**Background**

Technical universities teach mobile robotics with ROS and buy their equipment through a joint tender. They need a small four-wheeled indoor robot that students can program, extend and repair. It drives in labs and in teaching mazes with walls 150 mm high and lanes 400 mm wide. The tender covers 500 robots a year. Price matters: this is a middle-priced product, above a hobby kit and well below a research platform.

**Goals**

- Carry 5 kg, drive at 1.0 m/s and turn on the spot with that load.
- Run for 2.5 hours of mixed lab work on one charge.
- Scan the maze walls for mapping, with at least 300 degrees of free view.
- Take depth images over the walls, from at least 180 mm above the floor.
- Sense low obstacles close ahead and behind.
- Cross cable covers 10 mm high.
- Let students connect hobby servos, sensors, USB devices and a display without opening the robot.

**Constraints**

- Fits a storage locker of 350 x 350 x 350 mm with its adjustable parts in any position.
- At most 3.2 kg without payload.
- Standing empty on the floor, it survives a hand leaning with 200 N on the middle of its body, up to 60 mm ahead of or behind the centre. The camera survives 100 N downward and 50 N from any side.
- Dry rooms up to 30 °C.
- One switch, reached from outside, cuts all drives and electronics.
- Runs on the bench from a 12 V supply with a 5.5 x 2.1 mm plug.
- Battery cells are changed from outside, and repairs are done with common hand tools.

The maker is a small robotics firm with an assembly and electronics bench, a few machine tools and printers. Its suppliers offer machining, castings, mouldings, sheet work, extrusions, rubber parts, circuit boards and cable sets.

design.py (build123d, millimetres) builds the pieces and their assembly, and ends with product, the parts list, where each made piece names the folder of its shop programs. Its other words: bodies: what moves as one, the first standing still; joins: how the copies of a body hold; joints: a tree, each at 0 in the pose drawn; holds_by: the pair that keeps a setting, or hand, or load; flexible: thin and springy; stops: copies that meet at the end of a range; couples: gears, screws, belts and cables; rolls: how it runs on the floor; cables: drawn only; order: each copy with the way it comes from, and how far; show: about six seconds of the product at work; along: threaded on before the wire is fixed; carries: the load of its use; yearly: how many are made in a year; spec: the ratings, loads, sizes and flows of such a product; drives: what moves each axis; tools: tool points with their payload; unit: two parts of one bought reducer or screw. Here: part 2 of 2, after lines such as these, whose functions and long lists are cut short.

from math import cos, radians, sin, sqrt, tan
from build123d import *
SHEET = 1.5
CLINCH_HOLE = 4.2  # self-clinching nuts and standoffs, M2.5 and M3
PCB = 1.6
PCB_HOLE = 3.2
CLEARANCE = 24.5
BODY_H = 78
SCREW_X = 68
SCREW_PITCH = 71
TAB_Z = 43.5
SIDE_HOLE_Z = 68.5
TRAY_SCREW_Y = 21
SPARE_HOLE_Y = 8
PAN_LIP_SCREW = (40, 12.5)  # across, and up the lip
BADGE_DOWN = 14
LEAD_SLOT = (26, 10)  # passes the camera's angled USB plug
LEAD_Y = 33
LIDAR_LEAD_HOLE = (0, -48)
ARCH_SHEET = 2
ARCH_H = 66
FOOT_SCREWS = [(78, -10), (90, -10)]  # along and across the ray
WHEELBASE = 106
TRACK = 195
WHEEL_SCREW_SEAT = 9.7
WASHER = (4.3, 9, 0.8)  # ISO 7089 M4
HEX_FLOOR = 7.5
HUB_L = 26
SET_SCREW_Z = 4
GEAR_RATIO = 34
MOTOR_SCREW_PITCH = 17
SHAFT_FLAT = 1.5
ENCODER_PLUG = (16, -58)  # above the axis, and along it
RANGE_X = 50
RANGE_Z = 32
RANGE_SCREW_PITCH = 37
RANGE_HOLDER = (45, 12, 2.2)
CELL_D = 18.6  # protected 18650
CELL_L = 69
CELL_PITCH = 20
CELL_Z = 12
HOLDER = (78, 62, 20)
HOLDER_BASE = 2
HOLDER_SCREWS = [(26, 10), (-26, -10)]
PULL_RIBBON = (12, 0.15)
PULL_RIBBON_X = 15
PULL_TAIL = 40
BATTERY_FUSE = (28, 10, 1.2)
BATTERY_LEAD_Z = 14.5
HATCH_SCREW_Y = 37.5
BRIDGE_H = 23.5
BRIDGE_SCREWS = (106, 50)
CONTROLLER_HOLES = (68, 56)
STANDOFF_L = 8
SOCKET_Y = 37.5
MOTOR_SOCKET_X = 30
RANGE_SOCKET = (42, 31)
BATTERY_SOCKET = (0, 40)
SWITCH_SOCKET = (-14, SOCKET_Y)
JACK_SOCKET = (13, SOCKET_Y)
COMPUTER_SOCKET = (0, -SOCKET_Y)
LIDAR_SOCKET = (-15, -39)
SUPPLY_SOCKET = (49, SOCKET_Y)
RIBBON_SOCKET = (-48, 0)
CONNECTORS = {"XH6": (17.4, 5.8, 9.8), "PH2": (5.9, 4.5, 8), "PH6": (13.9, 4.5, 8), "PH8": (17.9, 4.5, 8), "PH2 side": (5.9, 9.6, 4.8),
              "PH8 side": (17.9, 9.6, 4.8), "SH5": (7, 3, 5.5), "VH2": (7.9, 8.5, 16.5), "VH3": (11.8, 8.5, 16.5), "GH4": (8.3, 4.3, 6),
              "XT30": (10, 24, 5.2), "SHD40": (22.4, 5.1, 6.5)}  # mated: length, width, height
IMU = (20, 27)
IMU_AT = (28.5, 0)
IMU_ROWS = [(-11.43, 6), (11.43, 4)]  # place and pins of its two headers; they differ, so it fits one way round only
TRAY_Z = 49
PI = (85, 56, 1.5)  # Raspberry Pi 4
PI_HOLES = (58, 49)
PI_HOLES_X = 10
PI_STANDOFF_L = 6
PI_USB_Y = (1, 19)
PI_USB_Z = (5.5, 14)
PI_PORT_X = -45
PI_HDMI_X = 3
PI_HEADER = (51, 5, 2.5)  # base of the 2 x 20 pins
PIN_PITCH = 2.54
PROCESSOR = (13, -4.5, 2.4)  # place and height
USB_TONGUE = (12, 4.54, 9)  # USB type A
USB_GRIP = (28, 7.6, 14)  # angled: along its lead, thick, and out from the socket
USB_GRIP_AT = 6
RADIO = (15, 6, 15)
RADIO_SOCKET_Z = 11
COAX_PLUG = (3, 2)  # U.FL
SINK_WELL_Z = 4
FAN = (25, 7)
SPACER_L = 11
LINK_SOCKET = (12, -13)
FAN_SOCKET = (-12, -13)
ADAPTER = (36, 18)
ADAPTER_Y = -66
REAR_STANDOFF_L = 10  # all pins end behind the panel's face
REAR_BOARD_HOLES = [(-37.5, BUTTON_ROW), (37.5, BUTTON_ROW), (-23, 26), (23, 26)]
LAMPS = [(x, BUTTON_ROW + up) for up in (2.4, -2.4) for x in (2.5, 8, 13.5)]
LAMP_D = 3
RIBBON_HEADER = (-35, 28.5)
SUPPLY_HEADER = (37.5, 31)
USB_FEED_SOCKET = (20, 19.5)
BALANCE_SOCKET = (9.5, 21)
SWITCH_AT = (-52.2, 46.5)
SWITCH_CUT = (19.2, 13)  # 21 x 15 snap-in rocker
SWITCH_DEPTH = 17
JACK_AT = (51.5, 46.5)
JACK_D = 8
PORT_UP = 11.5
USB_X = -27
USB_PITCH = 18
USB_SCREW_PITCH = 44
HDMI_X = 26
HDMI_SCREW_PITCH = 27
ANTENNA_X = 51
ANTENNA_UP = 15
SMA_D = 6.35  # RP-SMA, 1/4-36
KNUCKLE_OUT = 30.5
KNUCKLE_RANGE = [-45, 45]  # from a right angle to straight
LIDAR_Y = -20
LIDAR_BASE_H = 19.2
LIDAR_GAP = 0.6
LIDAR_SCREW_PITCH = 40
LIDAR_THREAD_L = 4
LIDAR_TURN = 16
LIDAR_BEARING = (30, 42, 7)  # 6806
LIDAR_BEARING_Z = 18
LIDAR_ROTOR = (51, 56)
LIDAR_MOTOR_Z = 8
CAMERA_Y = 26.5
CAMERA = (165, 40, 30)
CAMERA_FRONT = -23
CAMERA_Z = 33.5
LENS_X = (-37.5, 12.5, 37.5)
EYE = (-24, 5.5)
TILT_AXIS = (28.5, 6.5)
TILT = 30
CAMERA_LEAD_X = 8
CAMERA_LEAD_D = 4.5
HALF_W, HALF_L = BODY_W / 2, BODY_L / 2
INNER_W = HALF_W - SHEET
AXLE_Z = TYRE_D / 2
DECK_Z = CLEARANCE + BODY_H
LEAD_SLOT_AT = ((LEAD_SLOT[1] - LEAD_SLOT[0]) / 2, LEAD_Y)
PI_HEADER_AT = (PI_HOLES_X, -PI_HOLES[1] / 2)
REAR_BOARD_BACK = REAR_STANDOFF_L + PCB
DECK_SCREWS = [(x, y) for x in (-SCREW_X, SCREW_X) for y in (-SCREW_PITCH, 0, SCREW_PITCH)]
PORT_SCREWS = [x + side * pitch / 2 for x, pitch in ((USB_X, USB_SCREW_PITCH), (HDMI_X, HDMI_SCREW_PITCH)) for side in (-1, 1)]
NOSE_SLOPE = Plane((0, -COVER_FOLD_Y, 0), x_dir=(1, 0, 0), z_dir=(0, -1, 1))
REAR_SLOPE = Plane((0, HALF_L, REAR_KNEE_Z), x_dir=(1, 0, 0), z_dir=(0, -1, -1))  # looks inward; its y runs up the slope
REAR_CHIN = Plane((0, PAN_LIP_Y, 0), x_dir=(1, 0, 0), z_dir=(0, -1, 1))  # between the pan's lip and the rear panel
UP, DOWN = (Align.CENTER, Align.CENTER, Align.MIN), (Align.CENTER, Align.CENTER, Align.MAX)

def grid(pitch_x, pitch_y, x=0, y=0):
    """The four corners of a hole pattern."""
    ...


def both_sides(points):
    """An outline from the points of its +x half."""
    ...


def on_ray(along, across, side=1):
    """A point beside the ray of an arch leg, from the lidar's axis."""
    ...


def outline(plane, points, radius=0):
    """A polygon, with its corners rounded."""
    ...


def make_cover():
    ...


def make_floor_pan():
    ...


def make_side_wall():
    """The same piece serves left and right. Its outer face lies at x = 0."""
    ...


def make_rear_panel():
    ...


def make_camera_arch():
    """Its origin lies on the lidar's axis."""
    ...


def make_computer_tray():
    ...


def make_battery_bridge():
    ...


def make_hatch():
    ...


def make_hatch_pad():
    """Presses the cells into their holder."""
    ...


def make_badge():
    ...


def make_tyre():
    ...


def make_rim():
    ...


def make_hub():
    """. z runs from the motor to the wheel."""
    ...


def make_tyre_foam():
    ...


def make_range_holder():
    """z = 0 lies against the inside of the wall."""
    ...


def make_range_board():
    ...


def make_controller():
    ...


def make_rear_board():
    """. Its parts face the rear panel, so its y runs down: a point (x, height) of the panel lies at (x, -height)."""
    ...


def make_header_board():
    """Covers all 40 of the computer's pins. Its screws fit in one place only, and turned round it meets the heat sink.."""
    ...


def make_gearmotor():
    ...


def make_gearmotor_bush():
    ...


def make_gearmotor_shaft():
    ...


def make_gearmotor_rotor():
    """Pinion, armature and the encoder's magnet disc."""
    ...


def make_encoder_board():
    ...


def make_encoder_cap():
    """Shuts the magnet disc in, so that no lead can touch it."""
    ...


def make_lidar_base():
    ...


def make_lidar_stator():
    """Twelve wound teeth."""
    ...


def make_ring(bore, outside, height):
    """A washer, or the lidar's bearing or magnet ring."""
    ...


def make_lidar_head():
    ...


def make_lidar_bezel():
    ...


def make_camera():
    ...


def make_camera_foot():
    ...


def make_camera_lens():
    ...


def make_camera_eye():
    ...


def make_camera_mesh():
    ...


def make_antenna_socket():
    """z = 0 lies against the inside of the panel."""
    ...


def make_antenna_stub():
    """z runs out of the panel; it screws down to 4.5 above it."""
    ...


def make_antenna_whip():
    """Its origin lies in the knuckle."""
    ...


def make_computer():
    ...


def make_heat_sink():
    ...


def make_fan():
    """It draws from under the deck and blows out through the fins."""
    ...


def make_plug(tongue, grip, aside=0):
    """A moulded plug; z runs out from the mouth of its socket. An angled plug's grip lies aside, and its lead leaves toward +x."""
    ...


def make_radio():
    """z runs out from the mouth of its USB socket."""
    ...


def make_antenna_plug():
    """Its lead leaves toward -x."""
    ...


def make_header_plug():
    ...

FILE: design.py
def make_connector(kind):
    """A board socket with its keyed plug in it."""
    length, width, height = CONNECTORS[kind]
    with BuildPart() as connector:
        Box(length, width, height * 0.75, align=UP)
        Box(length - 1.2, width - 1, height, align=UP)
        with Locations((0, width / 4, 0)):
            Box(length / 4, width / 2, height, align=UP)  # key
    return connector.part


def make_lidar_adapter():
    with BuildPart() as adapter:
        Box(*ADAPTER, 1 + PCB, align=UP)  # on foam tape
        with Locations((4 - ADAPTER[0] / 2, 0, 1 + PCB)):
            Box(8, 15, 5.8, align=UP)
        with Locations((ADAPTER[0] / 2 - 5, 0, 1 + PCB)):
            Box(10, 10, 5.8, align=UP)
        with Locations((0, 0, 1 + PCB)):
            Box(*CONNECTORS["PH2"], align=UP)  # the lidar's 5 V comes in here
    return adapter.part


def make_inertial_module():
    with BuildPart() as module:
        for y, pins in IMU_ROWS:
            with Locations((0, y)):
                Box(pins * PIN_PITCH, 2.5, 2.5, align=UP)
        with Locations((0, 0, 2.5)):
            Box(*IMU, PCB, align=UP)
            Box(5.2, 3.8, PCB + 1.1, align=UP)
    return module.part


def make_cell():
    with BuildPart() as cell:
        r, end = CELL_D / 2, CELL_L / 2
        can = [(0, -end), (r - 0.5, -end), (r, 0.5 - end), (r, end - 1.7), (r - 0.5, end - 1.2), (3.3, end - 1.2), (3.3, end), (0, end)]
        revolve(outline(Plane.XZ, can), Axis.Z)
    return cell.part


def make_cell_holder():
    """z = 0 is its back; it opens downward."""
    length, width, height = HOLDER
    axis = SHEET + BRIDGE_H - SHEET - CELL_Z
    with BuildPart() as holder:
        Box(length, width, height, align=DOWN)
        with Locations((0, 0, -HOLDER_BASE)):
            Box(length - 4, width - 2.6, height, align=DOWN, mode=Mode.SUBTRACT)
        Box(16, width, axis + 2, align=DOWN)  # saddle
        with Locations([(0, k * CELL_PITCH, -axis) for k in (-1, 0, 1)]):
            Cylinder(4, length - 2, rotation=(0, 90, 0))  # contacts
            Cylinder(CELL_D / 2 + 0.05, CELL_L, rotation=(0, 90, 0), mode=Mode.SUBTRACT)
            Box(CELL_L, CELL_D + 0.1, 6, align=DOWN, mode=Mode.SUBTRACT)
        with Locations(HOLDER_SCREWS):
            Cylinder(PCB_HOLE / 2, HOLDER_BASE, align=DOWN, mode=Mode.SUBTRACT)
    return holder.part


def make_pull_ribbon():
    """Only its front end is stuck to the holder. It runs behind the cells and round the last; a pull on its tail rolls them out."""
    width, thick = PULL_RIBBON
    r = BRIDGE_H - HOLDER_BASE - CELL_Z
    with BuildPart() as ribbon:
        with BuildSketch(Plane.YZ):
            with Locations((CELL_PITCH, 0)):
                Circle(r)
                Circle(r - thick, mode=Mode.SUBTRACT)
                Rectangle(r, 2 * r, align=(Align.MAX, Align.CENTER), mode=Mode.SUBTRACT)
            with Locations((CELL_PITCH, r)):
                Rectangle(2 * CELL_PITCH + r, thick, align=(Align.MAX, Align.MAX))
            with Locations((CELL_PITCH, -r)):
                Rectangle(PULL_TAIL, thick, align=(Align.MAX, Align.MIN))
        extrude(amount=width / 2, both=True)
    return ribbon.part


def make_battery_fuse():
    """A strap in its sleeve, between the holder's plus contact and the battery lead."""
    with BuildPart() as fuse:
        with BuildSketch():
            RectangleRounded(*BATTERY_FUSE[:2], 1)
        extrude(amount=BATTERY_FUSE[2])
    return fuse.part


def make_panel_socket(pitch, body_w, mouths, mouth):
    """The moulded end of a panel lead; z = 0 lies against the inside of the panel."""
    with BuildPart() as socket:
        with BuildSketch():
            SlotOverall(pitch + 8, 9)
        extrude(amount=6)
        Box(body_w, 9, 20, align=UP)
        with GridLocations(pitch, 0, 2, 1):
            Cylinder(3 / 2, 6, align=UP, mode=Mode.SUBTRACT)
        with GridLocations(USB_PITCH, 0, mouths, 1):
            Box(*mouth, 9, align=UP, mode=Mode.SUBTRACT)
            with Locations((0, 0.8, 1)):
                Box(mouth[0] - 1.4, 1.6, 8, align=UP)
    return socket.part


def make_switch():
    """z = 0 is the panel's face."""
    edge = SWITCH_CUT[0] / 2
    with BuildPart() as switch:
        with BuildSketch():
            RectangleRounded(21, 15, 1)
        extrude(amount=2)
        extrude(outline(Plane.XZ, both_sides([(0, 3.4), (7.8, 4.2), (8, 2)])), 5, both=True)
        Box(16.6, 12.7, 11, align=DOWN)
        # a sprung arm at each end catches behind the panel
        arm = [(8.3, -11), (9.3, -11), (edge + 0.5, -SHEET), (edge - 0.05, -SHEET), (edge - 0.05, -0.3), (edge - 0.6, -0.3), (8.7, -9.5), (8.3, -9.5)]
        for side in (-1, 1):
            extrude(outline(Plane.XZ, [(side * x, z) for x, z in arm]), 3, both=True)
        with GridLocations(7, 0, 3, 1):
            Box(0.8, 4.8, SWITCH_DEPTH, align=DOWN)
    return switch.part


def make_jack():
    with BuildPart() as jack:
        revolve(outline(Plane.XZ, [(0, -13), (3.25, -13), (3.25, -8), (4, -8), (4, 0), (5, 0), (5, 2), (2.85, 2), (2.85, -7), (1, -7), (1, 0), (0, 0)]), Axis.Z)
    return jack.part


def make_light_pipe():
    """z = 0 is the panel's face. Its shoulder lies behind the panel and its foot over the lamp, so it can't leave either way."""
    with BuildPart() as pipe:
        with BuildSketch(Plane.XY.offset(-SHEET)):
            Circle(LAMP_D / 2 + 0.04)
            with PolarLocations(LAMP_D / 2 + 0.2, 8):
                Circle(0.42, mode=Mode.SUBTRACT)  # between the ribs, which the hole crushes from 3.4
        extrude(amount=SHEET)
        Cone(1.25, 0.9, 0.5, align=UP)
        with Locations((0, 0, -SHEET)):
            Cylinder(2, REAR_STANDOFF_L - SHEET - 1.3, align=DOWN)
    return pipe.part


def make_grommet():
    """z = 0 is the deck. It goes round the lead after the plug has passed; its slit is left out"""
    length, width = LEAD_SLOT
    with BuildPart() as grommet:
        for z, lip, height in ((0, 2.4, 1), (-SHEET, 0, SHEET), (-SHEET - 1, 2.4, 1)):
            with BuildSketch(Plane.XY.offset(z)):
                SlotOverall(length + lip, width + lip)
                SlotCenterToCenter(length - width, CAMERA_LEAD_D, mode=Mode.SUBTRACT)
            extrude(amount=height)
    return grommet.part


# ---------------------------------------------------------------- bought: fasteners

def make_pan_screw(d, length):
    """ISO 7045."""
    head_d, head_h = {2.5: (5, 2.1), 3: (5.6, 2.4)}[d]
    with BuildPart() as screw:
        Cylinder(head_d / 2, head_h, align=UP)
        fillet(screw.edges().sort_by(Axis.Z)[-1], head_h / 2)
        Cylinder(d / 2, length, align=DOWN)
        with BuildSketch(Plane.XY.offset(head_h)):
            Rectangle(d, d / 4)
            Rectangle(d / 4, d)
        extrude(amount=-head_h * 0.6, mode=Mode.SUBTRACT)
    return screw.part


def make_socket_screw(d, length, head_d, head_h, rounding, key):
    """ISO 7380."""
    with BuildPart() as screw:
        Cylinder(head_d / 2, head_h, align=UP)
        fillet(screw.edges().sort_by(Axis.Z)[-1], rounding)
        Cylinder(d / 2, length, align=DOWN)
        with BuildSketch(Plane.XY.offset(head_h)):
            RegularPolygon(key / 2, 6, major_radius=False)
        extrude(amount=-head_h * 0.6, mode=Mode.SUBTRACT)
    return screw.part


def make_set_screw():
    """ISO 4026 M3 x 4."""
    with BuildPart() as screw:
        Cylinder(3 / 2, 4, align=DOWN)
        chamfer(screw.edges().sort_by(Axis.Z)[0], 0.35)
        with BuildSketch():
            RegularPolygon(0.75, 6, major_radius=False)
        extrude(amount=-1.5, mode=Mode.SUBTRACT)
    return screw.part


def make_nut(d, flats, height):
    with BuildPart() as nut:
        with BuildSketch():
            RegularPolygon(flats / 2, 6, major_radius=False)
            Circle(d / 2, mode=Mode.SUBTRACT)
        extrude(amount=height)
    return nut.part


def make_clinch_nut():
    with BuildPart() as nut:
        Cylinder(6.3 / 2, 1.5, align=UP)
        Cylinder(CLINCH_HOLE / 2, 0.9, align=DOWN)
        Hole(3 / 2)
    return nut.part


def make_standoff(d, length):
    with BuildPart() as standoff:
        Cylinder(CLINCH_HOLE / 2, length, align=UP)
        Hole(d / 2)
    return standoff.part


def make_spacer():
    """Hexagon spacer M2.5, male and female."""
    with BuildPart() as spacer:
        with BuildSketch():
            RegularPolygon(4.5 / 2, 6, major_radius=False)
        extrude(amount=SPACER_L)
        Cylinder(2.5 / 2, 5, align=DOWN)
        with Locations((0, 0, SPACER_L)):
            Hole(2.5 / 2, 6)
    return spacer.part


# ---------------------------------------------------------------- places

FLIP = Rot(180, 0, 0)
TO_FRONT, TO_REAR = Rot(90, 0, 0), Rot(-90, 0, 0)  # z to -y, z to +y
BODY = Pos(0, 0, CLEARANCE)
DECK = Pos(0, 0, DECK_Z)
WALLS = [BODY * Rot(0, 0, turn) * Pos(HALF_W, 0, 0) for turn in (0, 180)]  # left, right
OUTWARD = Location(Plane.YZ)  # z out of a side wall
CORNERS = {"front left": (1, -1, 0), "front right": (-1, -1, 0), "rear left": (1, 1, 24), "rear right": (-1, 1, 24)}  # side, end, turn
AXLES = [Pos(0, end * WHEELBASE / 2, AXLE_Z) * Rot(0, 0, 90 - 90 * side) * OUTWARD for side, end, _ in CORNERS.values()]
MOTORS = [axle * Pos(0, 0, INNER_W) for axle in AXLES]
SHAFTS = [motor * Rot(0, 0, turn) for motor, (_, _, turn) in zip(MOTORS, CORNERS.values())]
WHEELS = [shaft * Pos(0, 0, TRACK / 2 - INNER_W) for shaft in SHAFTS]
TYRES = [wheel * Rot(90 + 90 * side, 0, 0) for wheel, (side, _, _) in zip(WHEELS, CORNERS.values())]  # all treads point one way
HUBS = [wheel * Pos(0, 0, HEX_FLOOR - HUB_L) for wheel in WHEELS]
RANGERS = [BODY * Rot(0, 0, turn) * Pos(x, SHEET - HALF_L, RANGE_Z) * TO_FRONT for turn in (0, 180) for x in (-RANGE_X, RANGE_X)]
RANGE_BOLTS = [ranger * Pos(side * RANGE_SCREW_PITCH / 2, 0, 0) for ranger in RANGERS for side in (-1, 1)]
RANGE_BACK = RANGE_HOLDER[2] + PCB
BRIDGE = BODY * Pos(0, 0, SHEET)
BRIDGE_TOP = BRIDGE * Pos(0, 0, BRIDGE_H - SHEET)  # its underside
CONTROLLER_AT = BRIDGE_TOP * Pos(0, 0, STANDOFF_L)
TRAY = BODY * Pos(0, 0, TRAY_Z)
COMPUTER = TRAY * Pos(0, 0, PI_STANDOFF_L)
COMPUTER_TOP = COMPUTER * Pos(0, 0, PI[2])
USB_PORTS = [COMPUTER * Pos(PI_PORT_X, y, z) * Rot(0, 0, 180) * OUTWARD for y in PI_USB_Y for z in PI_USB_Z]
USB_PLUGS = [USB_PORTS[0], *[port * Rot(0, 0, 180) for port in USB_PORTS[2:]]]  # lidar adapter, rear sockets, camera
RADIO_AT = USB_PORTS[1]
ANTENNA_PLUG = RADIO_AT * Pos(0, RADIO[1] / 2, RADIO_SOCKET_Z) * Rot(-90, 0, 0)
SINK_AT = COMPUTER_TOP * Pos(*PROCESSOR)
VIDEO_PLUG = COMPUTER * Pos(PI_HDMI_X, PI[1] / 2 + 1, PI[2] + 1.7) * TO_REAR
HEADER_AT = COMPUTER_TOP * Pos(*PI_HEADER_AT, SPACER_L)
SPACERS = [HEADER_AT * Pos(side * PI_HOLES[0] / 2, 0, -SPACER_L) for side in (-1, 1)]
COMPUTER_SCREWS = [*[spacer * Pos(0, PI_HOLES[1]) for spacer in SPACERS], *[spacer * Pos(0, 0, SPACER_L + PCB) for spacer in SPACERS]]
LINK_AT, FAN_PLUG = (HEADER_AT * Pos(*place) * FLIP for place in (LINK_SOCKET, FAN_SOCKET))
ADAPTER_AT = DECK * Pos(0, ADAPTER_Y, -SHEET) * Rot(0, 180, 0)
SLOPE = BODY * Location(REAR_SLOPE)
USB_SOCKET_AT = SLOPE * Pos(USB_X, PORT_UP, SHEET)
LIP = [BODY * Location(REAR_CHIN) * Pos(side * PAN_LIP_SCREW[0], PAN_LIP_SCREW[1]) for side in (-1, 1)]
ANTENNA = SLOPE * Pos(ANTENNA_X, ANTENNA_UP) * FLIP
KNUCKLE = (ANTENNA * Pos(0, 0, KNUCKLE_OUT)).position
LIDAR = DECK * Pos(0, LIDAR_Y)
LIDAR_HEAD = LIDAR * Pos(0, 0, LIDAR_BASE_H + LIDAR_GAP) * Rot(0, 0, LIDAR_TURN)
ARCH_FEET = [LIDAR * Pos(*on_ray(*screw, side)) for screw in FOOT_SCREWS for side in (-1, 1)]
CAMERA_AT = DECK * Pos(0, CAMERA_Y, ARCH_H)
CAMERA_FACE = CAMERA_AT * Pos(0, CAMERA_FRONT + 4, CAMERA_Z) * TO_FRONT


def on_panel(x, height, depth=0):
    """A place on the rear panel's face, or so deep behind it, with z pointing out."""
    return BODY * Pos(x, HALF_L - depth, height) * TO_REAR


def behind_board(place):
    """A place on the back of the rear board, with z pointing forward."""
    return on_panel(*place, REAR_BOARD_BACK) * FLIP


def on_controller(x, y):
    return CONTROLLER_AT * Pos(x, y, PCB)


MOTOR_SOCKETS = [on_controller(side * MOTOR_SOCKET_X, end * SOCKET_Y) for side, end, _ in CORNERS.values()]
RANGE_SOCKETS = [on_controller(side * RANGE_SOCKET[0], end * RANGE_SOCKET[1]) for side, end in ((-1, -1), (1, -1), (1, 1), (-1, 1))]
RANGE_OUTLETS = [ranger * Pos(0, 0, -RANGE_BACK) * FLIP for ranger in RANGERS]
RIBBON_SOCKETS = [on_controller(*RIBBON_SOCKET) * Rot(0, 0, 90), behind_board(RIBBON_HEADER) * Rot(0, 0, 90)]
SUPPLY_SOCKETS = [on_controller(*SUPPLY_SOCKET), behind_board(SUPPLY_HEADER) * Rot(0, 0, 90)]
FEED_SOCKETS = [on_controller(*LIDAR_SOCKET), behind_board(USB_FEED_SOCKET)]
BALANCE_AT = behind_board(BALANCE_SOCKET)


if __name__ == "__main__":
    screw, clinch, standoff = make_pan_screw(3, 5), make_clinch_nut(), make_standoff(3, STANDOFF_L)
    long_screw, small_screw, nut = make_pan_screw(3, 8), make_pan_screw(2.5, 5), make_nut(3, 5.5, 2.4)
    wheel_screw, set_screw, small_standoff = make_socket_screw(4, 10, 7.6, 2.2, 1.8, 2.5), make_set_screw(), make_standoff(2.5, PI_STANDOFF_L)
    side_wall, tyre, foam, rim, hub = make_side_wall(), make_tyre(), make_tyre_foam(), make_rim(), make_hub()
    gearmotor, bush, shaft, rotor, encoder = make_gearmotor(), make_gearmotor_bush(), make_gearmotor_shaft(), make_gearmotor_rotor(), make_encoder_board()
    range_holder, range_board, cell, light_pipe = make_range_holder(), make_range_board(), make_cell(), make_light_pipe()
    lens, eye, mesh, washer = make_camera_lens(), make_camera_eye(), make_camera_mesh(), make_ring(*WASHER)
    usb_plug, cap, spacer, rear_standoff = make_plug(USB_TONGUE, USB_GRIP, USB_GRIP_AT), make_encoder_cap(), make_spacer(), make_standoff(3, REAR_STANDOFF_L)
    motor_socket, range_socket, ribbon_socket, supply_socket, feed_socket = map(make_connector, ("XH6", "SH5", "SHD40", "PH6", "PH2"))
    flange_x, pitches = SCREW_X - HALF_W, (-SCREW_PITCH, 0, SCREW_PITCH)
    assembly = Compound(children=[
        BODY * make_floor_pan(),  # Floor pan-1
        *[wall * side_wall for wall in WALLS],  # Side wall
        BODY * make_rear_panel(),  # Rear panel-1
        DECK * make_cover(),  # Cover-1
        DECK * Location(NOSE_SLOPE) * Pos(0, -BADGE_DOWN) * make_badge(),  # Badge-1
        LIDAR * make_camera_arch(),  # Camera arch-1
        TRAY * make_computer_tray(),  # Computer tray-1
        BRIDGE * make_battery_bridge(),  # Battery bridge-1
        BODY * Pos(0, 0, -SHEET) * make_hatch(),  # Hatch-1
        BODY * make_hatch_pad(),  # Hatch pad-1
        *[motor * gearmotor for motor in MOTORS],  # Gearmotor
        *[motor * bush for motor in MOTORS],  # Gearmotor bush
        *[motor * encoder for motor in MOTORS],  # Encoder board
        *[motor * cap for motor in MOTORS],  # Encoder cap
        *[motor * rotor for motor in MOTORS],  # Gearmotor rotor
        *[place * shaft for place in SHAFTS],  # Gearmotor shaft
        *[place * hub for place in HUBS],  # Hub
        *[place * Pos(0, SHAFT_FLAT + 4, SET_SCREW_Z) * TO_REAR * set_screw for place in HUBS],  # Set screw
        *[wheel * rim for wheel in WHEELS],  # Rim
        *[place * tyre for place in TYRES],  # Tyre
        *[wheel * foam for wheel in WHEELS],  # Tyre foam
        *[wheel * Pos(0, 0, WHEEL_SCREW_SEAT) * washer for wheel in WHEELS],  # Wheel washer
        *[wheel * Pos(0, 0, WHEEL_SCREW_SEAT + WASHER[2]) * wheel_screw for wheel in WHEELS],  # Wheel screw
        *[ranger * range_holder for ranger in RANGERS],  # Range holder
        *[ranger * Pos(0, 0, -RANGE_BACK) * range_board for ranger in RANGERS],  # Range board
        BRIDGE_TOP * make_cell_holder(),  # Cell holder-1
        *[BODY * Pos(0, k * CELL_PITCH, CELL_Z) * Rot(0, 90 + 180 * k, 0) * cell for k in (-1, 0, 1)],  # Cell
        BODY * Pos(PULL_RIBBON_X, 0, CELL_Z) * make_pull_ribbon(),  # Pull ribbon-1
        BODY * Pos(-BATTERY_FUSE[0] / 2 - 2, HOLDER[1] / 2, BATTERY_LEAD_Z) * TO_REAR * make_battery_fuse(),  # Battery fuse-1
        CONTROLLER_AT * make_controller(),  # Controller-1
        CONTROLLER_AT * Pos(*IMU_AT, PCB) * make_inertial_module(),  # Inertial module-1
        *[place * motor_socket for place in MOTOR_SOCKETS],  # Motor connector
        *[place * range_socket for place in RANGE_SOCKETS + RANGE_OUTLETS],  # Range connector
        *[place * ribbon_socket for place in RIBBON_SOCKETS],  # Ribbon connector
        *[place * supply_socket for place in SUPPLY_SOCKETS],  # Supply connector
        *[place * feed_socket for place in FEED_SOCKETS],  # Feed connector
        on_controller(*COMPUTER_SOCKET) * make_connector("PH8"),  # Computer connector-1
        on_controller(*BATTERY_SOCKET) * make_connector("XT30"),  # Battery connector-1
        on_controller(*SWITCH_SOCKET) * make_connector("VH3"),  # Switch connector-1
        on_controller(*JACK_SOCKET) * make_connector("VH2"),  # Jack connector-1
        BALANCE_AT * make_connector("GH4"),  # Balance connector-1
        COMPUTER * make_computer(),  # Computer-1
        SINK_AT * make_heat_sink(),  # Heat sink-1
        SINK_AT * Pos(0, 0, SINK_WELL_Z) * make_fan(),  # Fan-1
        RADIO_AT * make_radio(),  # Radio-1
        ANTENNA_PLUG * make_antenna_plug(),  # Antenna plug-1
        *[place * usb_plug for place in USB_PLUGS],  # USB plug
        VIDEO_PLUG * make_plug((5.8, 2.24, 5), (10.5, 6, 15)),  # Video plug-1
        HEADER_AT * make_header_board(),  # Header board-1
        COMPUTER_TOP * Pos(*PI_HEADER_AT, PI_HEADER[2]) * make_header_plug(),  # Header plug-1
        LINK_AT * make_connector("PH8 side"),  # Link connector-1
        FAN_PLUG * make_connector("PH2 side"),  # Fan connector-1
        *[place * spacer for place in SPACERS],  # Header spacer
        on_panel(0, 0, REAR_BOARD_BACK) * make_rear_board(),  # Rear board-1
        *[on_panel(*lamp) * light_pipe for lamp in LAMPS],  # Light pipe
        on_panel(*SWITCH_AT) * make_switch(),  # Main switch-1
        on_panel(*JACK_AT) * make_jack(),  # Supply jack-1
        on_panel(*JACK_AT, SHEET + 4) * make_nut(JACK_D, 13, 4),  # Jack nut-1
        USB_SOCKET_AT * make_panel_socket(USB_SCREW_PITCH, 35, 2, (12.5, 5.1)),  # USB socket-1
        SLOPE * Pos(HDMI_X, PORT_UP, SHEET) * make_panel_socket(HDMI_SCREW_PITCH, 19, 1, (14, 4.6)),  # Video socket-1
        ANTENNA * Pos(0, 0, -SHEET) * make_antenna_socket(),  # Antenna socket-1
        ANTENNA * make_nut(SMA_D, 8, 2),  # Antenna nut-1
        ANTENNA * make_antenna_stub(),  # Antenna stub-1
        Pos(KNUCKLE) * make_antenna_whip(),  # Antenna whip-1
        LIDAR * make_lidar_base(),  # Lidar base-1
        LIDAR * Pos(0, 0, LIDAR_MOTOR_Z) * make_lidar_stator(),  # Lidar stator-1
        LIDAR * Pos(0, 0, LIDAR_BEARING_Z) * make_ring(*LIDAR_BEARING),  # Lidar bearing-1
        LIDAR * Pos(0, 0, LIDAR_MOTOR_Z) * make_ring(*LIDAR_ROTOR, LIDAR_BASE_H + LIDAR_GAP - LIDAR_MOTOR_Z),  # Lidar rotor-1
        LIDAR_HEAD * make_lidar_head(),  # Lidar head-1
        LIDAR_HEAD * make_lidar_bezel(),  # Lidar bezel-1
        ADAPTER_AT * make_lidar_adapter(),  # Lidar adapter-1
        DECK * Pos(*LEAD_SLOT_AT) * make_grommet(),  # Grommet-1
        CAMERA_AT * make_camera_foot(),  # Camera foot-1
        CAMERA_AT * make_camera(),  # Camera-1
        *[CAMERA_FACE * Pos(x, 0) * lens for x in LENS_X],  # Camera lens
        *[CAMERA_FACE * Pos(EYE[0], side * EYE[1]) * eye for side in (-1, 1)],  # Camera eye
        *[CAMERA_AT * Pos(side * (CAMERA[0] / 2 - 0.6), CAMERA_FRONT + CAMERA[1] / 2, CAMERA_Z) * mesh for side in (-1, 1)],  # Camera mesh
        CAMERA_AT * Pos(0, 0, -ARCH_SHEET) * FLIP * make_socket_screw(6, 8, 10.5, 3.3, 2.8, 4),  # Camera screw-1
        *[DECK * Pos(*place) * screw for place in DECK_SCREWS],  # Cover screw
        *[BODY * Pos(*place) * FLIP * screw for place in DECK_SCREWS],  # Floor screw
        *[wall * Pos(0, side * TRAY_SCREW_Y, SIDE_HOLE_Z) * OUTWARD * screw for wall in WALLS for side in (-1, 1)],  # Tray screw
        *[motor * Pos(side * MOTOR_SCREW_PITCH / 2, 0, SHEET) * screw for motor in MOTORS for side in (-1, 1)],  # Motor screw
        *[BODY * Pos(*place) * FLIP * screw for place in grid(*BRIDGE_SCREWS)],  # Bridge screw
        *[BODY * Pos(0, side * HATCH_SCREW_Y, -SHEET) * FLIP * screw for side in (-1, 1)],  # Hatch screw
        *[BRIDGE_TOP * Pos(*place, -HOLDER_BASE) * FLIP * screw for place in HOLDER_SCREWS],  # Holder screw
        *[CONTROLLER_AT * Pos(*place, PCB) * screw for place in grid(*CONTROLLER_HOLES)],  # Controller screw
        *[place * small_screw for place in COMPUTER_SCREWS],  # Computer screw
        *[behind_board(place) * screw for place in REAR_BOARD_HOLES],  # Rear board screw
        *[on_panel(side * SCREW_X, TAB_Z) * screw for side in (1, -1)],  # Panel screw
        *[place * Pos(0, 0, -SHEET) * FLIP * screw for place in LIP],  # Chin screw
        *[SLOPE * Pos(x, PORT_UP) * FLIP * screw for x in PORT_SCREWS],  # Socket screw
        *[place * Pos(0, 0, -SHEET) * FLIP * screw for place in ARCH_FEET],  # Arch screw
        *[LIDAR * Pos(*place, -SHEET) * FLIP * screw for place in grid(LIDAR_SCREW_PITCH, LIDAR_SCREW_PITCH)],  # Lidar screw
        *[place * Pos(0, 0, SHEET) * long_screw for place in RANGE_BOLTS],  # Range screw
        *[place * Pos(0, 0, -RANGE_BACK) * FLIP * nut for place in RANGE_BOLTS],  # Range nut
        *[wall * Pos(flange_x, y, BODY_H - 2 * SHEET) * FLIP * clinch for wall in WALLS for y in pitches],  # Cover nut
        *[wall * Pos(flange_x, y, 2 * SHEET) * clinch for wall in WALLS for y in pitches],  # Floor nut
        *[on_panel(side * SCREW_X, TAB_Z, 2 * SHEET) * FLIP * clinch for side in (1, -1)],  # Panel nut
        *[place * Pos(0, 0, SHEET) * clinch for place in LIP],  # Chin nut
        *[BODY * Pos(0, side * HATCH_SCREW_Y, SHEET) * clinch for side in (-1, 1)],  # Hatch nut
        *[wall * Pos(-2 * SHEET, side * TRAY_SCREW_Y, SIDE_HOLE_Z) * OUTWARD * FLIP * clinch for wall in WALLS for side in (-1, 1)],  # Tray nut
        *[wall * Pos(-2 * SHEET, side * SPARE_HOLE_Y, SIDE_HOLE_Z) * OUTWARD * FLIP * clinch for wall in WALLS for side in (-1, 1)],  # Accessory nut
        *[BRIDGE * Pos(*place, SHEET) * clinch for place in grid(*BRIDGE_SCREWS)],  # Bridge nut
        *[BRIDGE_TOP * Pos(*place, SHEET) * clinch for place in HOLDER_SCREWS],  # Holder nut
        *[place * Pos(0, 0, ARCH_SHEET) * clinch for place in ARCH_FEET],  # Arch nut
        *[BRIDGE_TOP * Pos(*place) * standoff for place in grid(*CONTROLLER_HOLES)],  # Controller standoff
        *[TRAY * Pos(*place) * small_standoff for place in grid(*PI_HOLES, PI_HOLES_X)],  # Computer standoff
        *[on_panel(*place) * FLIP * rear_standoff for place in REAR_BOARD_HOLES],  # Rear board standoff
    ])


# ---------------------------------------------------------------- the product

X, Y, Z = Vector(1, 0, 0), Vector(0, 1, 0), Vector(0, 0, 1)
BLACK, WHITE, RED = "#1b1b1d plastic", "#f2f2f0 paint", "#dc3430 paint"
ALUMINIUM, STEEL = "aluminium 5052-H32", "galvanised steel DX51D"
GEARMOTOR = "34:1 spur gearbox, 25 mm, with DC motor 12 V, 300 rpm at the shaft, 5 A at stall, and capped 48-count Hall encoder"
COOLER = "heat sink 40 x 30 x 10 with thermal tape and fan 5 V 0.4 W"
LIDAR_UNIT = "RPLIDAR A2 laser scanner 5 V 2.3 W with brushless motor"
CAMERA_UNIT = "Orbbec Astra depth camera 5 V 2.2 W with torque hinge"
ANTENNA_UNIT = "2.4 and 5 GHz antenna, RP-SMA, with torque hinge and 60 mm whip"
M3_SCREWS = ["Cover", "Floor", "Tray", "Motor", "Bridge", "Hatch", "Holder", "Controller", "Rear board", "Panel", "Chin", "Socket", "Arch", "Lidar"]
CLINCHED = {"Cover nut": ["Side wall-1"] * 3 + ["Side wall-2"] * 3, "Floor nut": ["Side wall-1"] * 3 + ["Side wall-2"] * 3,
            "Panel nut": ["Side wall-1", "Side wall-2"], "Chin nut": ["Floor pan-1"] * 2, "Hatch nut": ["Floor pan-1"] * 2,
            "Tray nut": ["Computer tray-1"] * 4, "Bridge nut": ["Battery bridge-1"] * 4, "Holder nut": ["Battery bridge-1"] * 2,
            "Accessory nut": ["Computer tray-1"] * 4, "Arch nut": ["Camera arch-1"] * 4}
PRESSED = {**CLINCHED, "Controller standoff": ["Battery bridge-1"] * 4, "Computer standoff": ["Computer tray-1"] * 4,
           "Rear board standoff": ["Rear panel-1"] * 4, "Light pipe": ["Rear panel-1"] * 6, "USB plug": ["Computer-1"] * 3,
           "Video plug": ["Computer-1"], "Header plug": ["Computer-1"], "Radio": ["Computer-1"], "Antenna plug": ["Radio-1"]}
SOLDERED = {"Motor connector": ["Controller-1"] * 4, "Range connector": ["Controller-1"] * 4 + [f"Range board-{k}" for k in (1, 2, 3, 4)],
            "Ribbon connector": ["Controller-1", "Rear board-1"], "Computer connector": ["Controller-1"], "Battery connector": ["Controller-1"],
            "Switch connector": ["Controller-1"], "Jack connector": ["Controller-1"], "Balance connector": ["Rear board-1"],
            "Supply connector": ["Controller-1", "Rear board-1"], "Feed connector": ["Controller-1", "Rear board-1"], "Inertial module": ["Controller-1"],
            "Header plug": ["Header board-1"], "Link connector": ["Header board-1"], "Fan connector": ["Header board-1"]}
MOTOR_PARTS = ["Gearmotor", "Gearmotor bush", "Gearmotor shaft", "Gearmotor rotor", "Encoder board", "Encoder cap"]

FOUR = (1, 2, 3, 4)


def copies(name, *numbers):
    return [f"{name}-{k}" for k in numbers]


def made(name, material, finish):
    return {name: {"folder": name.lower().replace(" ", "_"), "material": material, "finish": finish}}


def bought(name, finish, grams, *threads):
    return {"bought": name, "finish": finish, "grams": grams, **({"threads": list(threads)} if threads else {})}


def thread(d, pitch, x, y, start, end, male=False):
    return {"male": male, "d": d, "pitch": pitch, "from": [x, y, start], "to": [x, y, end]}


def put(names, way=None, travel=20):
    names = [names] if isinstance(names, str) else names
    return {"put": names, "from": way.normalized(), "travel": travel} if way else {"put": names}


def steer(names, *path):
    return {"put": [names] if isinstance(names, str) else names, "path": list(path)}


def group(name, *steps):
    return {"group": name, "steps": list(steps)}


def range_steps(k, inward):
    """One range sensor goes into its wall."""
    return [put(f"Range holder-{k}", inward),
            group(f"range board {k}", put(f"Range board-{k}"), put(f"Range connector-{k + 4}", inward)), put(f"@range board {k}", inward),
            put(copies("Range screw", 2 * k - 1, 2 * k), -inward), put(copies("Range nut", 2 * k - 1, 2 * k), inward)]


def wall_steps(k, out):
    """A side wall gets its nuts and its two gearmotors."""
    nuts = (3 * k - 2, 3 * k - 1, 3 * k)
    return [group(f"wall {k}", put(f"Side wall-{k}"),
                  steer(copies("Cover nut", *nuts), -4 * Z, -20 * out), steer(copies("Floor nut", *nuts), 4 * Z, -20 * out),
                  steer(f"Panel nut-{k}", -4 * Y, -20 * out),
                  *[put([f"{part}-{m}" for part in MOTOR_PARTS], -out, 35) for m in (k, k + 2)],
                  put(copies("Motor screw", 2 * k - 1, 2 * k, 2 * k + 3, 2 * k + 4), out)),
            put(f"@wall {k}", out, 80), put(copies("Floor screw", *(7 - n for n in nuts)), -Z)]


def wheel_steps(k, out):
    return [put(f"Hub-{k}", out, 30), put(f"Set screw-{k}", Plane(HUBS[k - 1]).y_dir, 10),
            group(f"wheel {k}", put(f"Tyre-{k}"), put(f"Tyre foam-{k}", out, 45), put(f"Rim-{k}", out, 45)),
            put(f"@wheel {k}", out, 45), put(f"Wheel washer-{k}", out), put(f"Wheel screw-{k}", out)]


def lead(d, finish, *steps):
    """A cable on the frame, through (point, direction) pairs."""
    return {"d": d, "finish": finish, "through": [["frame", Vector(point), Vector(way).normalized()] for point, way in steps]}


def leave(place, height):
    """Where a lead leaves a plug of that height."""
    return (place * Pos(0, 0, height)).position, Plane(place).z_dir


def enter(place, height):
    point, way = leave(place, height)
    return point, -way


def motor_lead(k):
    """It rises from the encoder and comes down in a half circle."""
    stop = enter(MOTOR_SOCKETS[k], CONNECTORS["XH6"][2])
    start = (MOTORS[k] * Pos(0, *ENCODER_PLUG)).position
    foot = Vector(start.X, start.Y, stop[0].Z)
    span = stop[0] - foot
    return lead(3, "grey plastic", (start, Z), (foot, Z), (foot + span / 2 + Z * span.length / 2, span), stop)


def range_lead(k):
    start, stop = leave(RANGE_OUTLETS[k], CONNECTORS["SH5"][2]), enter(RANGE_SOCKETS[k], CONNECTORS["SH5"][2])
    side, end = (1 if start[0].X > 0 else -1), start[1].Y
    return lead(1.8, "blue plastic", start, ((side * 45, -end * 56, 60), (-side * 0.2, end, 0.3)), ((side * 42.5, -end * 38, 69.8), (0, end, 0)), stop)


def usb_entry(k):
    """Where a lead enters the side of an angled plug."""
    return enter(USB_PLUGS[k] * Pos(USB_GRIP_AT, 0, 8) * Rot(0, 90, 0), USB_GRIP[0] / 2)


def side_entry(place):
    """Where a lead enters a plug under the header board, from the front."""
    _, length, height = CONNECTORS["PH8 side"]
    return (place * Pos(0, length / 2, height / 2)).position, Y


fan_corner = (SINK_AT * Pos(2 - FAN[0] / 2, -FAN[0] / 2, SINK_WELL_Z + FAN[1] - 0.2)).position
camera_lead = lead(CAMERA_LEAD_D, "black rubber", ((CAMERA_LEAD_X, CAMERA_Y + CAMERA_FRONT + CAMERA[1], 197), Y), ((14.5, 63, 189.5), (0.7, 0.9, -0.85)),
                   ((30.5, 68, 165), (0.3, -0.2, -1)), ((28.5, 59, 149), (-0.55, -0.8, -1)), ((17, 46, 134), (-0.8, -0.8, -1)), ((5, 36, 120), (-0.75, -0.48, -1)),
                   ((0, LEAD_Y, DECK_Z + 2), -Z), ((0, LEAD_Y, DECK_Z - 2), -Z), ((-13, 36, 87), (-1, 0.4, 0)), ((-24, 52, 91), (-0.1, 1, 0.2)), ((-38.5, 66, 93), -X),
                   ((-53, 51.5, 93.5), -Y), usb_entry(2))
camera_lead["through"][0][0] = "camera"

product = {
    "name": "Mobile robot",
    "yearly": 500,
    "pieces": {
        **made("Cover", ALUMINIUM, RED),
        **made("Floor pan", ALUMINIUM, WHITE),
        **made("Side wall", ALUMINIUM, WHITE),
        **made("Rear panel", ALUMINIUM, WHITE),
        **made("Camera arch", ALUMINIUM, WHITE),
        **made("Hatch", ALUMINIUM, WHITE),
        **made("Computer tray", STEEL, "zinc steel"),
        **made("Battery bridge", STEEL, "zinc steel"),
        **made("Badge", ALUMINIUM, "aluminium"),
        **made("Hatch pad", "foam", "dark grey foam"),
        **made("Rim", "ABS", "#262628 plastic"),
        **made("Tyre", "rubber NR", "black rubber"),
        "Hub": {"folder": "hub", "material": "brass C360", "finish": "brass"},
        **made("Range holder", "ABS", BLACK),
        **made("Range board", "FR4", BLACK),
        **made("Controller", "FR4", "green plastic"),
        **made("Rear board", "FR4", "green plastic"),
        **made("Header board", "FR4", "green plastic"),
        "Tyre foam": {**bought("foam tyre insert 77 x 59 x 26", "grey foam", 4), "material": "foam"},
        "Gearmotor": bought(GEARMOTOR, "steel", 72, *[thread(3, 0.5, side * MOTOR_SCREW_PITCH / 2, 0, 0, -6) for side in (-1, 1)]),
        "Gearmotor bush": bought(GEARMOTOR, "bronze", 1),
        "Gearmotor shaft": bought(GEARMOTOR, "steel", 9),
        "Gearmotor rotor": bought(GEARMOTOR, "dark grey plastic", 25),
        "Encoder board": bought(GEARMOTOR, "green plastic", 3),
        "Encoder cap": bought(GEARMOTOR, BLACK, 1),
        "Lidar base": bought(LIDAR_UNIT, BLACK, 55, *[thread(3, 0.5, x, y, 0, LIDAR_THREAD_L) for x, y in grid(LIDAR_SCREW_PITCH, LIDAR_SCREW_PITCH)]),
        "Lidar stator": bought(LIDAR_UNIT, "copper", 32),
        "Lidar bearing": bought(LIDAR_UNIT, "steel", 24),
        "Lidar rotor": bought(LIDAR_UNIT, "blackened steel", 24),
        "Lidar head": bought(LIDAR_UNIT, "#222224 plastic", 54),
        "Lidar bezel": bought(LIDAR_UNIT, "#5c1f5e plastic", 1),
        "Lidar adapter": bought("CP2102 serial-to-USB adapter with a 5 V input of its own for the lidar, on foam tape", "blue plastic", 8),
        "Camera": bought(CAMERA_UNIT, BLACK, 225),
        "Camera foot": bought(CAMERA_UNIT, BLACK, 78, thread(6, 1, 0, 0, 0, 8)),
        "Camera lens": bought(CAMERA_UNIT, "#3c3c42 plastic", 1.5),
        "Camera eye": bought(CAMERA_UNIT, "#8a8780 plastic", 0.2),
        "Camera mesh": bought(CAMERA_UNIT, "aluminium", 0.2),
        "Antenna stub": bought(ANTENNA_UNIT, BLACK, 6, thread(SMA_D, 0.706, 0, 0, 4.5, 9.5)),
        "Antenna whip": bought(ANTENNA_UNIT, BLACK, 6),
        "Antenna socket": bought("RP-SMA bulkhead socket with 1.13 mm coaxial lead", "brass", 5, thread(SMA_D, 0.706, 0, 0, 0, 10, male=True)),
        "Antenna plug": bought("U.FL plug of the coaxial lead", "brass", 0.1),
        "Radio": bought("RTL8821CU USB radio, 2.4 and 5 GHz, 5 V 1 W, with U.FL socket", BLACK, 4),
        "Antenna nut": bought("nut 1/4-36", "brass", 0.5, thread(SMA_D, 0.706, 0, 0, 0, 2)),
        "Cell": bought("Li-ion cell 3.7 V 3500 mAh, 18.6 x 69, with 10 A protection circuit and PTC thermistor", "#2f6db5 plastic", 49),
        "Cell holder": bought("holder for three protected cells in series, with spring contacts, power and balance leads", BLACK, 35),
        "Battery fuse": bought("resettable strap fuse, 20 V, holds 7.3 A", "yellow plastic", 1),
        "Pull ribbon": {**bought("polyester ribbon 12 x 0.15, cut to 120", "red fabric", 0.2), "material": "fabric", "flexible": True},
        "Computer": bought("Raspberry Pi 4 B, 4 GB, 5 V 5 W, with memory card", "#2c7a3f plastic", 47),
        "Heat sink": {**bought(COOLER, "aluminium", 11), "material": "aluminium 6063-T6"},
        "Fan": bought(COOLER, BLACK, 4),
        "Inertial module": bought("BNO055 inertial module 3.3 V", "blue plastic", 3),
        "USB plug": bought("angled USB A plug of a moulded lead", BLACK, 8),
        "Video plug": bought("micro-HDMI plug of a moulded lead", BLACK, 5),
        "Header plug": bought("board socket 2 x 20, 2.54, 3 A a pin", BLACK, 3),
        "Header spacer": bought("hexagon spacer M2.5 x 11, male and female", "brass", 1.5, thread(2.5, 0.45, 0, 0, 0, -5, male=True),
                                thread(2.5, 0.45, 0, 0, SPACER_L, SPACER_L - 6)),
        "USB socket": bought("two-port USB hub for a panel, with leads for data and its own 5 V, 0.5 A a port", BLACK, 25,
                             *[thread(3, 0.5, side * USB_SCREW_PITCH / 2, 0, 0, 6) for side in (-1, 1)]),
        "Video socket": bought("HDMI panel socket with lead", BLACK, 16, *[thread(3, 0.5, side * HDMI_SCREW_PITCH / 2, 0, 0, 6) for side in (-1, 1)]),
        "Motor connector": bought("JST XH 6-way header and plug, 3 A", "white plastic", 1.3),
        "Computer connector": bought("JST PH 8-way header and plug, 2 A a pin", "white plastic", 1),
        "Link connector": bought("JST PH 8-way side-entry header and plug, 2 A a pin", "white plastic", 1),
        "Supply connector": bought("JST PH 6-way header and plug, 2 A a pin", "white plastic", 0.8),
        "Feed connector": bought("JST PH 2-way header and plug, 2 A", "white plastic", 0.3),
        "Fan connector": bought("JST PH 2-way side-entry header and plug, 2 A", "white plastic", 0.3),
        "Range connector": bought("JST SH 5-way header and plug", "white plastic", 0.2),
        "Ribbon connector": bought("JST SHD 40-way shrouded header and keyed plug", "white plastic", 1.2),
        "Battery connector": bought("XT30PW socket and plug, 15 A", "yellow plastic", 3),
        "Switch connector": bought("JST VH 3-way header and plug, 10 A", "white plastic", 2),
        "Jack connector": bought("JST VH 2-way header and plug, 10 A", "white plastic", 1.5),
        "Balance connector": bought("JST GH 4-way header and plug", "white plastic", 0.3),
        "Main switch": bought("snap-in rocker switch 21 x 15, on-off-on, 12 V 10 A", BLACK, 5),  # battery, off, jack
        "Supply jack": {"bought": "JACK 5.5x2.1"},
        "Jack nut": {"bought": "ISO4035 M8x1"},
        "Light pipe": {**bought("press-in light pipe with crush ribs and shoulder, for a 3 mm hole", "clear", 0.1), "material": "PC"},
        "Grommet": {**bought("slit oval grommet for a 26 x 10 slot", "black rubber", 0.8), "material": "rubber"},
        # these share one length, so that none can be driven into the lidar (4 mm at most) or the gears (6 mm)
        **{f"{use} screw": {"bought": "ISO7045 M3x5", "finish": "blackened steel"} for use in M3_SCREWS},
        "Range screw": {"bought": "ISO7045 M3x8", "finish": "blackened steel"},
        "Range nut": {"bought": "ISO4032 M3"},
        "Computer screw": {"bought": "ISO7045 M2.5x5"},
        "Camera screw": {"bought": "ISO7380 M6x8", "finish": "blackened steel"},
        "Wheel screw": {"bought": "ISO7380 M4x10", "finish": "blackened steel"},
        "Wheel washer": {"bought": "ISO7089 M4", "finish": "blackened steel"},
        "Set screw": {"bought": "ISO4026 M3x4"},
        **{name: {"bought": "CLINCH M3"} for name in CLINCHED},
        "Controller standoff": {"bought": "STANDOFF M3x8"},
        "Rear board standoff": {"bought": "STANDOFF M3x10"},
        "Computer standoff": {"bought": "STANDOFF M2.5x6"},
    },
    "bodies": {
        "frame": ["Floor pan-1"],
        **{f"{corner} wheel": [f"{part}-{k}" for part in ("Gearmotor shaft", "Hub", "Set screw", "Rim", "Tyre", "Tyre foam", "Wheel washer", "Wheel screw")]
           for k, corner in enumerate(CORNERS, 1)},
        **{f"{corner} rotor": [f"Gearmotor rotor-{k}"] for k, corner in enumerate(CORNERS, 1)},
        "lidar head": ["Lidar head-1", "Lidar bezel-1", "Lidar rotor-1"],
        "camera": ["Camera-1", *copies("Camera lens", 1, 2, 3), *copies("Camera eye", 1, 2), *copies("Camera mesh", 1, 2)],
        "whip": ["Antenna whip-1"],
    },
    "joins": [
        *[[f"{name}-{k}", host, "press"] for name, hosts in PRESSED.items() for k, host in enumerate(hosts, 1)],
        # only the header is soldered; its plug, which comes off with the lead, is drawn in one with it
        *[[f"{name}-{k}", host, "solder"] for name, hosts in SOLDERED.items() for k, host in enumerate(hosts, 1)],
        ["Main switch-1", "Rear panel-1", "snap"],
        *[[f"Tyre-{k}", f"Rim-{k}", "glue"] for k in FOUR],
        # these six hold by double-sided tape
        ["Pull ribbon-1", "Cell holder-1", "glue"], ["Battery fuse-1", "Cell holder-1", "glue"],
        ["Badge-1", "Cover-1", "glue"], ["Hatch pad-1", "Hatch-1", "glue"], ["Lidar adapter-1", "Cover-1", "glue"], ["Heat sink-1", "Computer-1", "glue"],
    ],
    "joints": [
        *[{"name": f"{corner} {part}", "type": "hinge", "on": "frame", "moves": f"{corner} {part}", "at": place.position, "axis": X}
          for part, places in (("wheel", WHEELS), ("rotor", MOTORS)) for corner, place in zip(CORNERS, places)],
        {"name": "lidar", "type": "hinge", "on": "frame", "moves": "lidar head", "at": LIDAR_HEAD.position, "axis": Z},
        {"name": "camera tilt", "type": "hinge", "on": "frame", "moves": "camera", "at": (CAMERA_AT * Pos(0, *TILT_AXIS)).position, "axis": -X,
         "range": [0, TILT], "holds_by": ["Camera-1", "Camera foot-1"]},
        # the stub also swivels about its socket; only the knuckle is a joint here
        {"name": "antenna", "type": "hinge", "on": "frame", "moves": "whip", "at": KNUCKLE, "axis": -X,
         "range": KNUCKLE_RANGE, "holds_by": ["Antenna whip-1", "Antenna stub-1"]},
    ],
    "stops": [
        *[{"joint": "camera tilt", "at": end, "between": ["Camera-1", "Camera foot-1"]} for end in (0, TILT)],
        *[{"joint": "antenna", "at": end, "between": ["Antenna whip-1", "Antenna stub-1"]} for end in KNUCKLE_RANGE],
    ],
    # the gearbox's spur stages between pinion and output wheel are left out
    "couples": [{"follows": f"{corner} rotor", "drive": f"{corner} wheel", "ratio": GEAR_RATIO, "unit": True,
                 "between": [f"Gearmotor rotor-{k}", f"Gearmotor shaft-{k}"]} for k, corner in enumerate(CORNERS, 1)],
    "drives": [
        # 225 rpm on an 85 mm wheel is 1.0 m/s, and takes 10 V. The shaft gives 0.23 N m for each ampere over 0.3 A: rated at the 1.1 A that the
        # motor's fuse holds, peak at the bridge's 2.2 A. A turn on the spot at a friction of 0.8 takes 0.11 N m empty, and 0.31 with 5 kg.
        *[{"joint": f"{corner} wheel", "by": [f"Gearmotor-{k}", f"Gearmotor rotor-{k}"], "rated": 0.18, "peak": 0.44, "speed": 1350}
          for k, corner in enumerate(CORNERS, 1)],
        {"joint": "lidar", "by": ["Lidar stator-1", "Lidar rotor-1"], "rated": 0.005, "peak": 0.015, "speed": 3600},
    ],
    "rolls": {"along": -Y, "wheels": [[f"{corner} wheel", f"Tyre-{k}"] for k, corner in enumerate(CORNERS, 1)]},
    "tools": [{"on": "Cover-1", "at": [0, 0, DECK_Z], "payload_kg": 5}],
    "carries": [{"on": ["Cover-1"], "newtons": 49}],
    # Rails
    #   VBAT, 11.1 V, 1.4 A in use and 7 A at most for long: three protected cells > resettable fuse on the holder > battery lead > main switch >
    #     controller. The jack (12 V) feeds the switch's other throw through a 5 A resettable fuse. The switch is the stop: in the middle it cuts
    #     every drive and board.
    #   5.1 V, 5 A, the robot's own: first converter on the controller > computer, 3 A with its USB and the fan (computer lead, header board);
    #     lidar, 1.5 A as it starts (resettable fuse, feed lead, adapter); 3.3 V regulator, 0.4 A.
    #   5.1 V, 5 A, for add-ons: second converter > supply lead > rear board > resettable fuses of 3 A for the servos, 0.75 A for the expansion
    #     and sensor ports, and 1.1 A for the rear USB sockets (feed lead). No add-on can pull down the computer.
    #   USB 5 V, 0.7 of the computer's 1.2 A: camera 0.44, radio 0.2, and the chips of the lidar adapter and the hub.
    #   3.3 V, 0.4 A: microcontroller, encoders, range sensors, inertial module, lamps, and the expansion port through a 0.1 A resettable fuse.
    # Each wheel motor: its own DRV8871 bridge, limited to 2.2 A, a resettable fuse that holds 1.1 A and opens on a blocked wheel, and a timer input
    #   for its encoder, all by one six-wire lead on a 3 A plug.
    # Lidar motor and scanner: the adapter, by the lidar lead. Range sensors: I2C and an enable line each, by five-wire leads.
    # The computer lead also carries the serial link, BOOT0 and reset, so the computer loads the controller's firmware in the closed robot.
    # Buttons, lamps and signals of the rear board: the ribbon. Charging: balance lead > a 1.1 A resettable fuse on each tap > rear socket.
    # Fan: the header board, always on. No brakes. A bundle of wires is drawn as one round lead, and the 20 mm ribbon by its thickness
    "cables": [
        camera_lead,
        *[motor_lead(k) for k in range(4)],
        *[range_lead(k) for k in range(4)],
        # battery, switch, jack and balance leads
        lead(3.2, "red plastic", ((0, HOLDER[1] / 2, CLEARANCE + BATTERY_LEAD_Z), Y), ((0, 52, 39), Y), ((0, 62.6, 49.6), Z), ((0, 52, 60.2), -Y)),
        lead(3.2, "red plastic", leave(on_controller(*SWITCH_SOCKET), CONNECTORS["VH3"][2]), ((-13, 48, 84.5), Y), ((-24, 59, 83), (-1, 0, -0.15)),
             ((-41, 62, 79), (-1, 0.3, -0.3)), enter(on_panel(*SWITCH_AT) * FLIP, SWITCH_DEPTH)),
        lead(2.6, "red plastic", leave(on_controller(*JACK_SOCKET), CONNECTORS["VH2"][2]), ((18, 45, 83), (0.7, 1, 0)), ((33, 58, 81), (1, 0.7, -0.2)),
             ((46, 69, 74.5), (1, 1.1, -0.5)), enter(on_panel(*JACK_AT) * FLIP, 13)),
        lead(2, "yellow plastic", ((5, HOLDER[1] / 2, 33), Y), ((5, 58, 34), (0, 1, 0.2)), enter(BALANCE_AT, CONNECTORS["GH4"][2])),
        # power and serial link to the computer; its fan
        lead(2.6, "grey plastic", leave(on_controller(*COMPUTER_SOCKET), CONNECTORS["PH8"][2]), ((2, -46, 77), (0.1, -1, 0.7)),
             ((12, -56, 86), (1, -0.1, 0.55)), side_entry(LINK_AT)),
        lead(1.2, "red plastic", (fan_corner, -Y), ((fan_corner.X, -25, 97), -Y), ((FAN_PLUG.position.X, -43, 97), -Y),
             ((FAN_PLUG.position.X, -47, 93.3), -Z), side_entry(FAN_PLUG)),
        # signals and 5 V to the rear board, and 5 V on to the USB sockets
        lead(1.2, "grey plastic", leave(RIBBON_SOCKETS[0], CONNECTORS["SHD40"][2]), ((-54, 3, 69), (-1, 0.6, 0)), ((-58, 32, 64), Y),
             ((-46, 66, 60), (0.7, 1, -0.3)), enter(RIBBON_SOCKETS[1], CONNECTORS["SHD40"][2])),
        lead(2.6, "red plastic", leave(SUPPLY_SOCKETS[0], CONNECTORS["PH6"][2]), ((49, 46, 74), Y), ((42, 61, 63), (-0.5, 0.8, -0.8)),
             enter(SUPPLY_SOCKETS[1], CONNECTORS["PH6"][2])),
        lead(1.6, "red plastic", leave(FEED_SOCKETS[1], CONNECTORS["PH2"][2]), ((11, 70, 50), (-1, 0, 0.7)), ((-12, 68, 62), (-1, 0, 0.9)),
             enter(USB_SOCKET_AT * Pos(USB_PITCH / 2, 0), 20)),
        # lidar to its adapter, which takes 5 V from the controller and gives the data to the computer
        lead(2, "black plastic", ((*LIDAR_LEAD_HOLE, DECK_Z), -Z), ((7, -51, 95.5), (1, -0.3, 0)), ((18, -52, 95.5), X), ((25, -59, 95.5), -Y),
             ((ADAPTER[0] / 2, ADAPTER_Y, 95.5), -X)),
        # these two lie in a loop behind the nose, so that a hand reaches their plugs under the raised deck
        lead(1.8, "red plastic", leave(FEED_SOCKETS[0], CONNECTORS["PH2"][2]), ((-11, -47, 74), (0.5, -1, 0)), ((8, -64, 72), X), ((30, -64, 72), X),
             ((40, -74, 72), -Y), ((30, -84, 72), -X), ((12, -82, 73), (-1, 0.4, 0.1)), enter(ADAPTER_AT, 1 + PCB + CONNECTORS["PH2"][2])),
        lead(3.5, "black plastic", ((-ADAPTER[0] / 2, ADAPTER_Y, 95.5), -X), ((-50, -61, 94), (-1, 0, -0.1)), ((-62, -73, 90), (0, -1, -0.3)),
             ((-50, -85, 84), (1, 0, -0.3)), ((-38, -73, 81), Y), usb_entry(0)),
        # rear sockets and antenna to the computer
        lead(3.5, "black plastic", leave(USB_SOCKET_AT, 20), ((-37, 62, 69.5), (-1, -0.6, 0.1)), ((-50, 52, 80), (-0.5, -0.8, 0.8)), usb_entry(1)),
        lead(3, "black plastic", leave(SLOPE * Pos(HDMI_X, PORT_UP, SHEET), 20), ((17, 64, 72), (-1, -0.6, 0.2)), ((6, 56, 79), (-0.6, -0.9, 0.6)),
             enter(VIDEO_PLUG, 15)),
        lead(1.2, "grey plastic", leave(ANTENNA * FLIP, 8 + SHEET), ((46, 71, 85), (-1, -0.3, 0.5)), ((10, 73, 94), -X), ((-44, 73, 97), -X),
             ((-56, 50, 99), -Y), ((-56, 14, 99), -Y), ((ANTENNA_PLUG * Pos(-COAX_PLUG[0], 0, 1.3)).position, -Y)),
    ],
    "order": [
        put("Floor pan-1"), put(copies("Hatch nut", 1, 2), Z, 60), put(copies("Chin nut", 1, 2), Z - Y, 60),
        *range_steps(1, Y), *range_steps(2, Y),
        group("battery bay", put("Battery bridge-1"), put([*copies("Bridge nut", *FOUR), *copies("Holder nut", 1, 2)], Z, 30),
              put(copies("Controller standoff", *FOUR), -Z, 35), put("Cell holder-1", -Z, 30), put(copies("Holder screw", 1, 2), -Z, 30),
              put("Battery fuse-1", Y), put("Pull ribbon-1", -Z, 30)),
        put("@battery bay", Z, 60), put(copies("Bridge screw", *FOUR), -Z),
        *wall_steps(1, X), *wall_steps(2, -X),
        group("controller", put("Controller-1"),
              put([*copies("Motor connector", *FOUR), *copies("Range connector", *FOUR), "Ribbon connector-1", "Computer connector-1",
                   "Supply connector-1", "Feed connector-1", "Battery connector-1", "Switch connector-1", "Jack connector-1", "Inertial module-1"], Z)),
        put("@controller", Z, 50), put(copies("Controller screw", *FOUR), Z, 50),
        group("computer", put("Computer tray-1"),
              *[put([*copies("Tray nut", k, k + 1), *copies("Accessory nut", k, k + 1)], way) for k, way in ((1, -X), (3, X))],
              put(copies("Computer standoff", *FOUR), -Z), put("Computer-1", Z, 30), put(copies("Computer screw", 1, 2), Z, 30),
              put(copies("Header spacer", 1, 2), Z), put(["Heat sink-1", "Fan-1"], Z),
              group("header board", put("Header board-1"), put(["Header plug-1", "Link connector-1", "Fan connector-1"], -Z)),
              put("@header board", Z), put(copies("Computer screw", 3, 4), Z),
              put("Video plug-1", Y), put([*copies("USB plug", 1, 2, 3), "Radio-1"], -X, 10)),
        # the tray slides in over the front wall and stops short of the tall power plugs. The leads along the controller's front and rear edges,
        # which it leaves open, are plugged in after it. It comes out the same way, with only the deck off.
        put("@computer", -Y, 145), put(copies("Tray screw", 1, 2), X), put(copies("Tray screw", 3, 4), -X),
        group("rear panel", put("Rear panel-1"), put(copies("Rear board standoff", *FOUR), Y), put(copies("Light pipe", *range(1, 7)), -Y),
              *range_steps(3, -Y), *range_steps(4, -Y),
              put("Supply jack-1", Y), put("Jack nut-1", -Y), put("Main switch-1", Y, 25),
              put("Antenna socket-1", -Y - Z), put("Antenna nut-1", Y + Z),
              group("rear board", put("Rear board-1"), put(["Ribbon connector-2", "Supply connector-2", "Feed connector-2", "Balance connector-1"], -Y)),
              put("@rear board", -Y), put(copies("Rear board screw", *FOUR), -Y),
              put(["USB socket-1", "Video socket-1"], -Y - Z), put(copies("Socket screw", *FOUR), Y + Z)),
        put("@rear panel", Y, 40), put(copies("Panel screw", 1, 2), Y), put(copies("Chin screw", 1, 2), Y - Z), put("Antenna plug-1", Z),
        group("deck", put("Cover-1"), put("Badge-1", Z - Y), put("Grommet-1", Z),
              group("arch", put("Camera arch-1"), steer(copies("Arch nut", *FOUR), 4 * Z, 30 * Y)),
              put("@arch", Z), put(copies("Arch screw", *FOUR), -Z),
              put(["Camera foot-1", "Camera-1", *copies("Camera lens", 1, 2, 3), *copies("Camera eye", 1, 2), *copies("Camera mesh", 1, 2)], Z),
              put("Camera screw-1", -Z),
              put([f"Lidar {part}-1" for part in ("base", "stator", "bearing", "rotor", "head", "bezel")], -Y, 120),
              put(copies("Lidar screw", *FOUR), -Z), put("Lidar adapter-1", -Z)),
        put("@deck", Z, 50), put(copies("Cover screw", *range(1, 7)), Z),
        *wheel_steps(1, X), *wheel_steps(2, -X), *wheel_steps(3, X), *wheel_steps(4, -X),
        put(copies("Cell", 1, 2, 3), -Z, 50),
        group("hatch", put("Hatch-1"), put("Hatch pad-1", Z)), put("@hatch", -Z, 30), put(copies("Hatch screw", 1, 2), -Z, 30),
        put(["Antenna stub-1", "Antenna whip-1"], Y + Z),
    ],
    "show": [
        {"move": {"lidar": 360, "camera tilt": 20}, "seconds": 1},
        {"move": {"roll": 300, "lidar": 1080}, "seconds": 2, "steady": True},
        {"move": {"lidar": 1440, "camera tilt": 0}, "seconds": 1},
        {"move": {"roll": 0, "lidar": 2160}, "seconds": 2, "steady": True},
    ],
    "spec": {"size": [235, None, 220], "grams": 2840, "volts": 11.1, "watts": 15, "run_hours": 2.5,
             "loads": [{"on": "Cover-1", "newtons": 200, "way": -Z, "at": [0, 60, DECK_Z]},  # a hand leans on the deck
                       {"on": "Camera-1", "newtons": 100, "way": -Z},  # or on the camera
                       {"on": "Camera-1", "newtons": 50, "way": X},  # more than tips the laden robot
                       {"on": "Camera-1", "newtons": 50, "way": Y},
                       {"joint": "front left wheel", "newton_metres": 0.44}]},  # at the current limit; the four are alike
}
